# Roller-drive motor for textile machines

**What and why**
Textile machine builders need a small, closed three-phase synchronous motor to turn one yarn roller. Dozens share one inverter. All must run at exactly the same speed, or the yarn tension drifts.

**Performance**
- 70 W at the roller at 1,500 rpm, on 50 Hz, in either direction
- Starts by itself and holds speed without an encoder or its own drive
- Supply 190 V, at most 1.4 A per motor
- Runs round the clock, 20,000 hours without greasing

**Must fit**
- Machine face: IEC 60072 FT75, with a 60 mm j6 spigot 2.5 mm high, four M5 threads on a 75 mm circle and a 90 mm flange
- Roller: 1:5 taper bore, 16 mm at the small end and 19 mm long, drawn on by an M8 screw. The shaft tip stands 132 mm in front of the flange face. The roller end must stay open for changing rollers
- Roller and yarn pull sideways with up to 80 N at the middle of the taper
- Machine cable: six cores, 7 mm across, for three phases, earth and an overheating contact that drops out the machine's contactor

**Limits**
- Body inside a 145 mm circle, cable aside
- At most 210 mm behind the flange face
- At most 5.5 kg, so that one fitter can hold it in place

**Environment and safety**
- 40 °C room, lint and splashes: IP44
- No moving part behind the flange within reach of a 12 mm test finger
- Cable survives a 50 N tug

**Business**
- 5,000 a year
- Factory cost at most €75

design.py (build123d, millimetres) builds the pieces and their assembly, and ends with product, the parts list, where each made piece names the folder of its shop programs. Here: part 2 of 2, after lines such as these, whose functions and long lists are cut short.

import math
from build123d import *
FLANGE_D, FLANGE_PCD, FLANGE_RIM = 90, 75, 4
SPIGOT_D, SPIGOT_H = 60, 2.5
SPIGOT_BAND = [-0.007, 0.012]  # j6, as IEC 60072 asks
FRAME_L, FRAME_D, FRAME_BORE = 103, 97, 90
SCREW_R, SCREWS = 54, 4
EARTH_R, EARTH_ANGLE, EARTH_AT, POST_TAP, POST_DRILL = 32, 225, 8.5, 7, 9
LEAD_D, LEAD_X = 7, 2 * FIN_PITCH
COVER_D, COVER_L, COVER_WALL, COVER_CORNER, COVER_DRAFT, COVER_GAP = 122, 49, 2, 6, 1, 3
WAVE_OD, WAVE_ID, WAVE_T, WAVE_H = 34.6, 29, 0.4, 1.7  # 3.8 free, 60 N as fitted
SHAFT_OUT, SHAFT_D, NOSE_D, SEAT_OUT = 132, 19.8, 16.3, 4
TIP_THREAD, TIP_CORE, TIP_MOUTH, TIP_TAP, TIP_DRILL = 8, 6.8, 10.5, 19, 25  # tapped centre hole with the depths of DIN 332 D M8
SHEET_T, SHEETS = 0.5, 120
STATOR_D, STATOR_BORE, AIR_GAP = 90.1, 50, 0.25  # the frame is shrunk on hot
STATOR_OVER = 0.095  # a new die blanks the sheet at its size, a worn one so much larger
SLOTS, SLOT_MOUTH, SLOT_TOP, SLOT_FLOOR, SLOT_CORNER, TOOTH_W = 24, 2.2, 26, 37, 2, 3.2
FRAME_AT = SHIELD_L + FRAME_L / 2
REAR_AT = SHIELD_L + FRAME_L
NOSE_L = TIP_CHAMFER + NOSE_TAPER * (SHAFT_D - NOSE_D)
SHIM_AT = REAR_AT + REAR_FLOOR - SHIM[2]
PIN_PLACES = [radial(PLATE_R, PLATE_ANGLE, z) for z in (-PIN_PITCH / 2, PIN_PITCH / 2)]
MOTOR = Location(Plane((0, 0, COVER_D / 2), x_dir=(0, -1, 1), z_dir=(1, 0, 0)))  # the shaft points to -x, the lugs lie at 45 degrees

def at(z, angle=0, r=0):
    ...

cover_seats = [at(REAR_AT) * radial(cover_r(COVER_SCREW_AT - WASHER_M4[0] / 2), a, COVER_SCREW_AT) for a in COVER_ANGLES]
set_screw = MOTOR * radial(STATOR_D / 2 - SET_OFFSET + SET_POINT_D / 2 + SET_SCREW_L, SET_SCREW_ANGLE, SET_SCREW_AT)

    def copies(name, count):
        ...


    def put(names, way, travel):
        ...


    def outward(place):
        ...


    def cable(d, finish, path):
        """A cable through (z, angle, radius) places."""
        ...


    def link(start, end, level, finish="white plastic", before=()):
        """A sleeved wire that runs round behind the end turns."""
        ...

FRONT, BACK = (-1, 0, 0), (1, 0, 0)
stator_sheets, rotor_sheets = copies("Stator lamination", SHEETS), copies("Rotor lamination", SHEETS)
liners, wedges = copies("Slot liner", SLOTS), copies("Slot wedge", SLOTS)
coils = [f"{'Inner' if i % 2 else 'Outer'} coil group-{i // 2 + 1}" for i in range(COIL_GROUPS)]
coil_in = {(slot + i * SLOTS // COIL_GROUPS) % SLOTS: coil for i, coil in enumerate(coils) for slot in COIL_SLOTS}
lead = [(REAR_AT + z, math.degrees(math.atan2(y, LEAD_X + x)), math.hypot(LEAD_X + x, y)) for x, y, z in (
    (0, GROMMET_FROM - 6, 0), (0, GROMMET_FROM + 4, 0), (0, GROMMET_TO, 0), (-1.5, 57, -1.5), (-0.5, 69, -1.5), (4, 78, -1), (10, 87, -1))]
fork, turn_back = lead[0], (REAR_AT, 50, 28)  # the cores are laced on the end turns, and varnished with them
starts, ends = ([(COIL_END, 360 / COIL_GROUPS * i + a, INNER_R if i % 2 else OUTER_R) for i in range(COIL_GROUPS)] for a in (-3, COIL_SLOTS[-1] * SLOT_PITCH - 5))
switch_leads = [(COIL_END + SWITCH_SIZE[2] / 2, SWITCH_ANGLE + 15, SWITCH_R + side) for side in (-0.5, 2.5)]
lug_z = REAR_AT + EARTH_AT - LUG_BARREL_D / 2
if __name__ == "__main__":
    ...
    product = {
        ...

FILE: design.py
        "joins": [
            *[[a, b, "glue"] for a, b in zip(stator_sheets, stator_sheets[1:])],  # the impregnating varnish; the interlocks hold the stack while it is wound
            [stator_sheets[SHEETS // 2], "Frame-1", "press"],
            [rotor_sheets[SHEETS // 2], "Shaft-1", "press"],
            *[["Cage-1", sheet, "overmould"] for sheet in rotor_sheets],
            *[[film, coil_in[slot], "glue"] for slot in range(SLOTS) for film in (liners[slot], wedges[slot])],  # the impregnating varnish
            *[[film, stator_sheets[0], "glue"] for film in liners],  # varnished to every sheet
            *[["Thermal switch-1", coil, "glue"] for coil in (coils[0], coils[-1])],  # laced on with cord, then varnished
            ["Front bearing inner ring-1", "Shaft-1", "press"],
            ["Rear bearing inner ring-1", "Shaft-1", "press"],
            ["Circlip-1", "Shaft-1", "snap"],
            ["Bore circlip-1", "Flange shield-1", "snap"],
            *[["Grommet-1", casting, "clamp"] for casting in ("Frame-1", "Rear shield-1")],  # the rear screws draw its seat shut
            *[[pin, "Frame-1", "press"] for pin in copies("Drive pin", 2)],
        ],
        "joints": [{"name": "spin", "type": "hinge", "on": "stator", "moves": "rotor", "at": list(at(FRAME_AT).position), "axis": [1, 0, 0]}],
        # The washer bears on the rear outer ring, which stands still and passes the force through its balls to the rotor
        "springs": [{"copy": "Wave washer-1", "from": ["stator", list(at(SHIM_AT).position)], "to": ["rotor", list(at(SHIM_AT - WAVE_H).position)]}],
        "cables": [  # the lead is cut short
            cable(LEAD_D, "#b8432a rubber", lead),
            *[link(turn_back, start, level, f"{colour} plastic", [fork]) for start, level, colour in zip(starts, (6, 2, 4), ("brown", "black", "grey"))],  # phases R, S, T
            *[link(end, start, level) for end, start, level in zip(ends, starts[3:], (2, 4, 2))],  # opposite groups in series, in the same sense
            link(ends[3], ends[4], 4), link(ends[5], ends[4], 6),  # star point
            *[cable(1.6, "red plastic", [fork, end]) for end in switch_leads],  # thermal switch, to the contactor's coil circuit
            # Earth, 1.5 mm2, is the only core on the shield: half a turn of the shield as it goes on lays it round the hub
            cable(2.4, "#8fb324 plastic", [fork, (REAR_AT + 4, 47, 29), *[(lug_z, a, 30) for a in range(65, EARTH_ANGLE - 30, 25)], (lug_z, EARTH_ANGLE - 25, 31)]),
        ],
        "order": [
            {"group": "stator pack", "steps": [
                *[put(sheet, BACK, 5) for sheet in stator_sheets],
                put(liners, BACK, 70),
                put(wedges, BACK, 70),  # the inserting tool pushes them in together with the coils
                *[{"put": [coil], "in_place": "wound"} for coil in coils],  # wound on a former and drawn in through the slot mouths
                put("Thermal switch-1", BACK, 10)]},
            {"group": "rotor", "steps": [
                put("Shaft-1", BACK, 10),
                {"group": "rotor core", "steps": [put(name, BACK, 5) for name in (*rotor_sheets, "Cage-1")]},  # the cage is cast in place
                put("@rotor core", BACK, 140),  # now the core is ground between the shaft's centres, and the rotor is balanced to G2.5
                put(["Rear bearing inner ring-1", "Rear bearing outer ring-1"], BACK, 50),
                {"group": "front end", "steps": [
                    put("Flange shield-1", FRONT, 10),
                    put(["Front bearing inner ring-1", "Front bearing outer ring-1"], BACK, 30),
                    put("Bore circlip-1", BACK, 20)]},
                put("@front end", FRONT, 170)]},  # pressed on by a sleeve on the inner ring
            {"group": "rear end", "steps": [
                put("Rear shield-1", BACK, 10),
                put("Earth lug-1", FRONT, 20), put("Earth washer-1", FRONT, 20), put("Earth screw-1", FRONT, 25),
                put("Shim-1", FRONT, 25), put("Wave washer-1", FRONT, 25)]},  # grease keeps them in the pocket
            put("Frame-1", BACK, 10),
            put("@stator pack", BACK, 110),  # into the hot frame, down to the shoulder
            put("Set screw-1", outward(set_screw), 15),
            put("Grommet-1", BACK, 15),
            put("@rotor", FRONT, 160),
            put(copies("Lock washer", 4), FRONT, 25), put(copies("Front screw", SCREWS), FRONT, 45),
            put("@rear end", BACK, 55),
            put(copies("Lock washer", 8)[4:], BACK, 20), put(copies("Rear screw", SCREWS), BACK, 35),
            put("Fan-1", BACK, 30), put("Circlip-1", BACK, 10),
            put("Fan cover-1", BACK, 55),
            *[put(f"{name}-{i + 1}", outward(seat), 15) for i, seat in enumerate(cover_seats) for name in ("Cover washer", "Cover screw")],
            *[put(names, outward(MOTOR * PIN_PLACES[0]), 15) for names in ("Rating plate-1", copies("Drive pin", 2))],
        ],
        "show": [{"move": {"spin": 180}, "seconds": 1.5}, {"move": {"spin": 1800}, "seconds": 4.5, "steady": True}],
        "stands": False,
        "mounted": ["Flange shield-1"],
        "part_of": "textile machine",
        "tolerances": {
            "Frame": {"features": [{"at": [0, 0, 0], "d": FRAME_BORE, "size": "H7"}]},
            "Stator lamination": {"features": [{"at": [STATOR_D / 2, 0, SHEET_T / 2], "size": [0, STATOR_OVER]}]},
            "Flange shield": {"features": [{"at": [SPIGOT_D / 2, 0, -SPIGOT_H / 2], "size": SPIGOT_BAND}]}},  # the spigot centres the motor in the machine
        "spec": {  # 80 W at the shaft; the breaker and the contactor belong to the machine
            "volts": 190, "watts": 200, "ip": 44, "grams": 4500, "size": [SHAFT_OUT + REAR_AT + COVER_GAP + COVER_L, None, COVER_D],
            "mates": [["Flange shield-1", f"PCD {FLANGE_PCD}"], ["Shaft-1", f"M{TIP_THREAD}"]],
            "loads": [{"joint": "spin", "newton_metres": 0.51}, {"on": "Shaft-1", "newtons": 100, "way": [0, 0, -1], "at": list(at(NOSE_L / 2 - SHAFT_OUT).position)}]},
    }
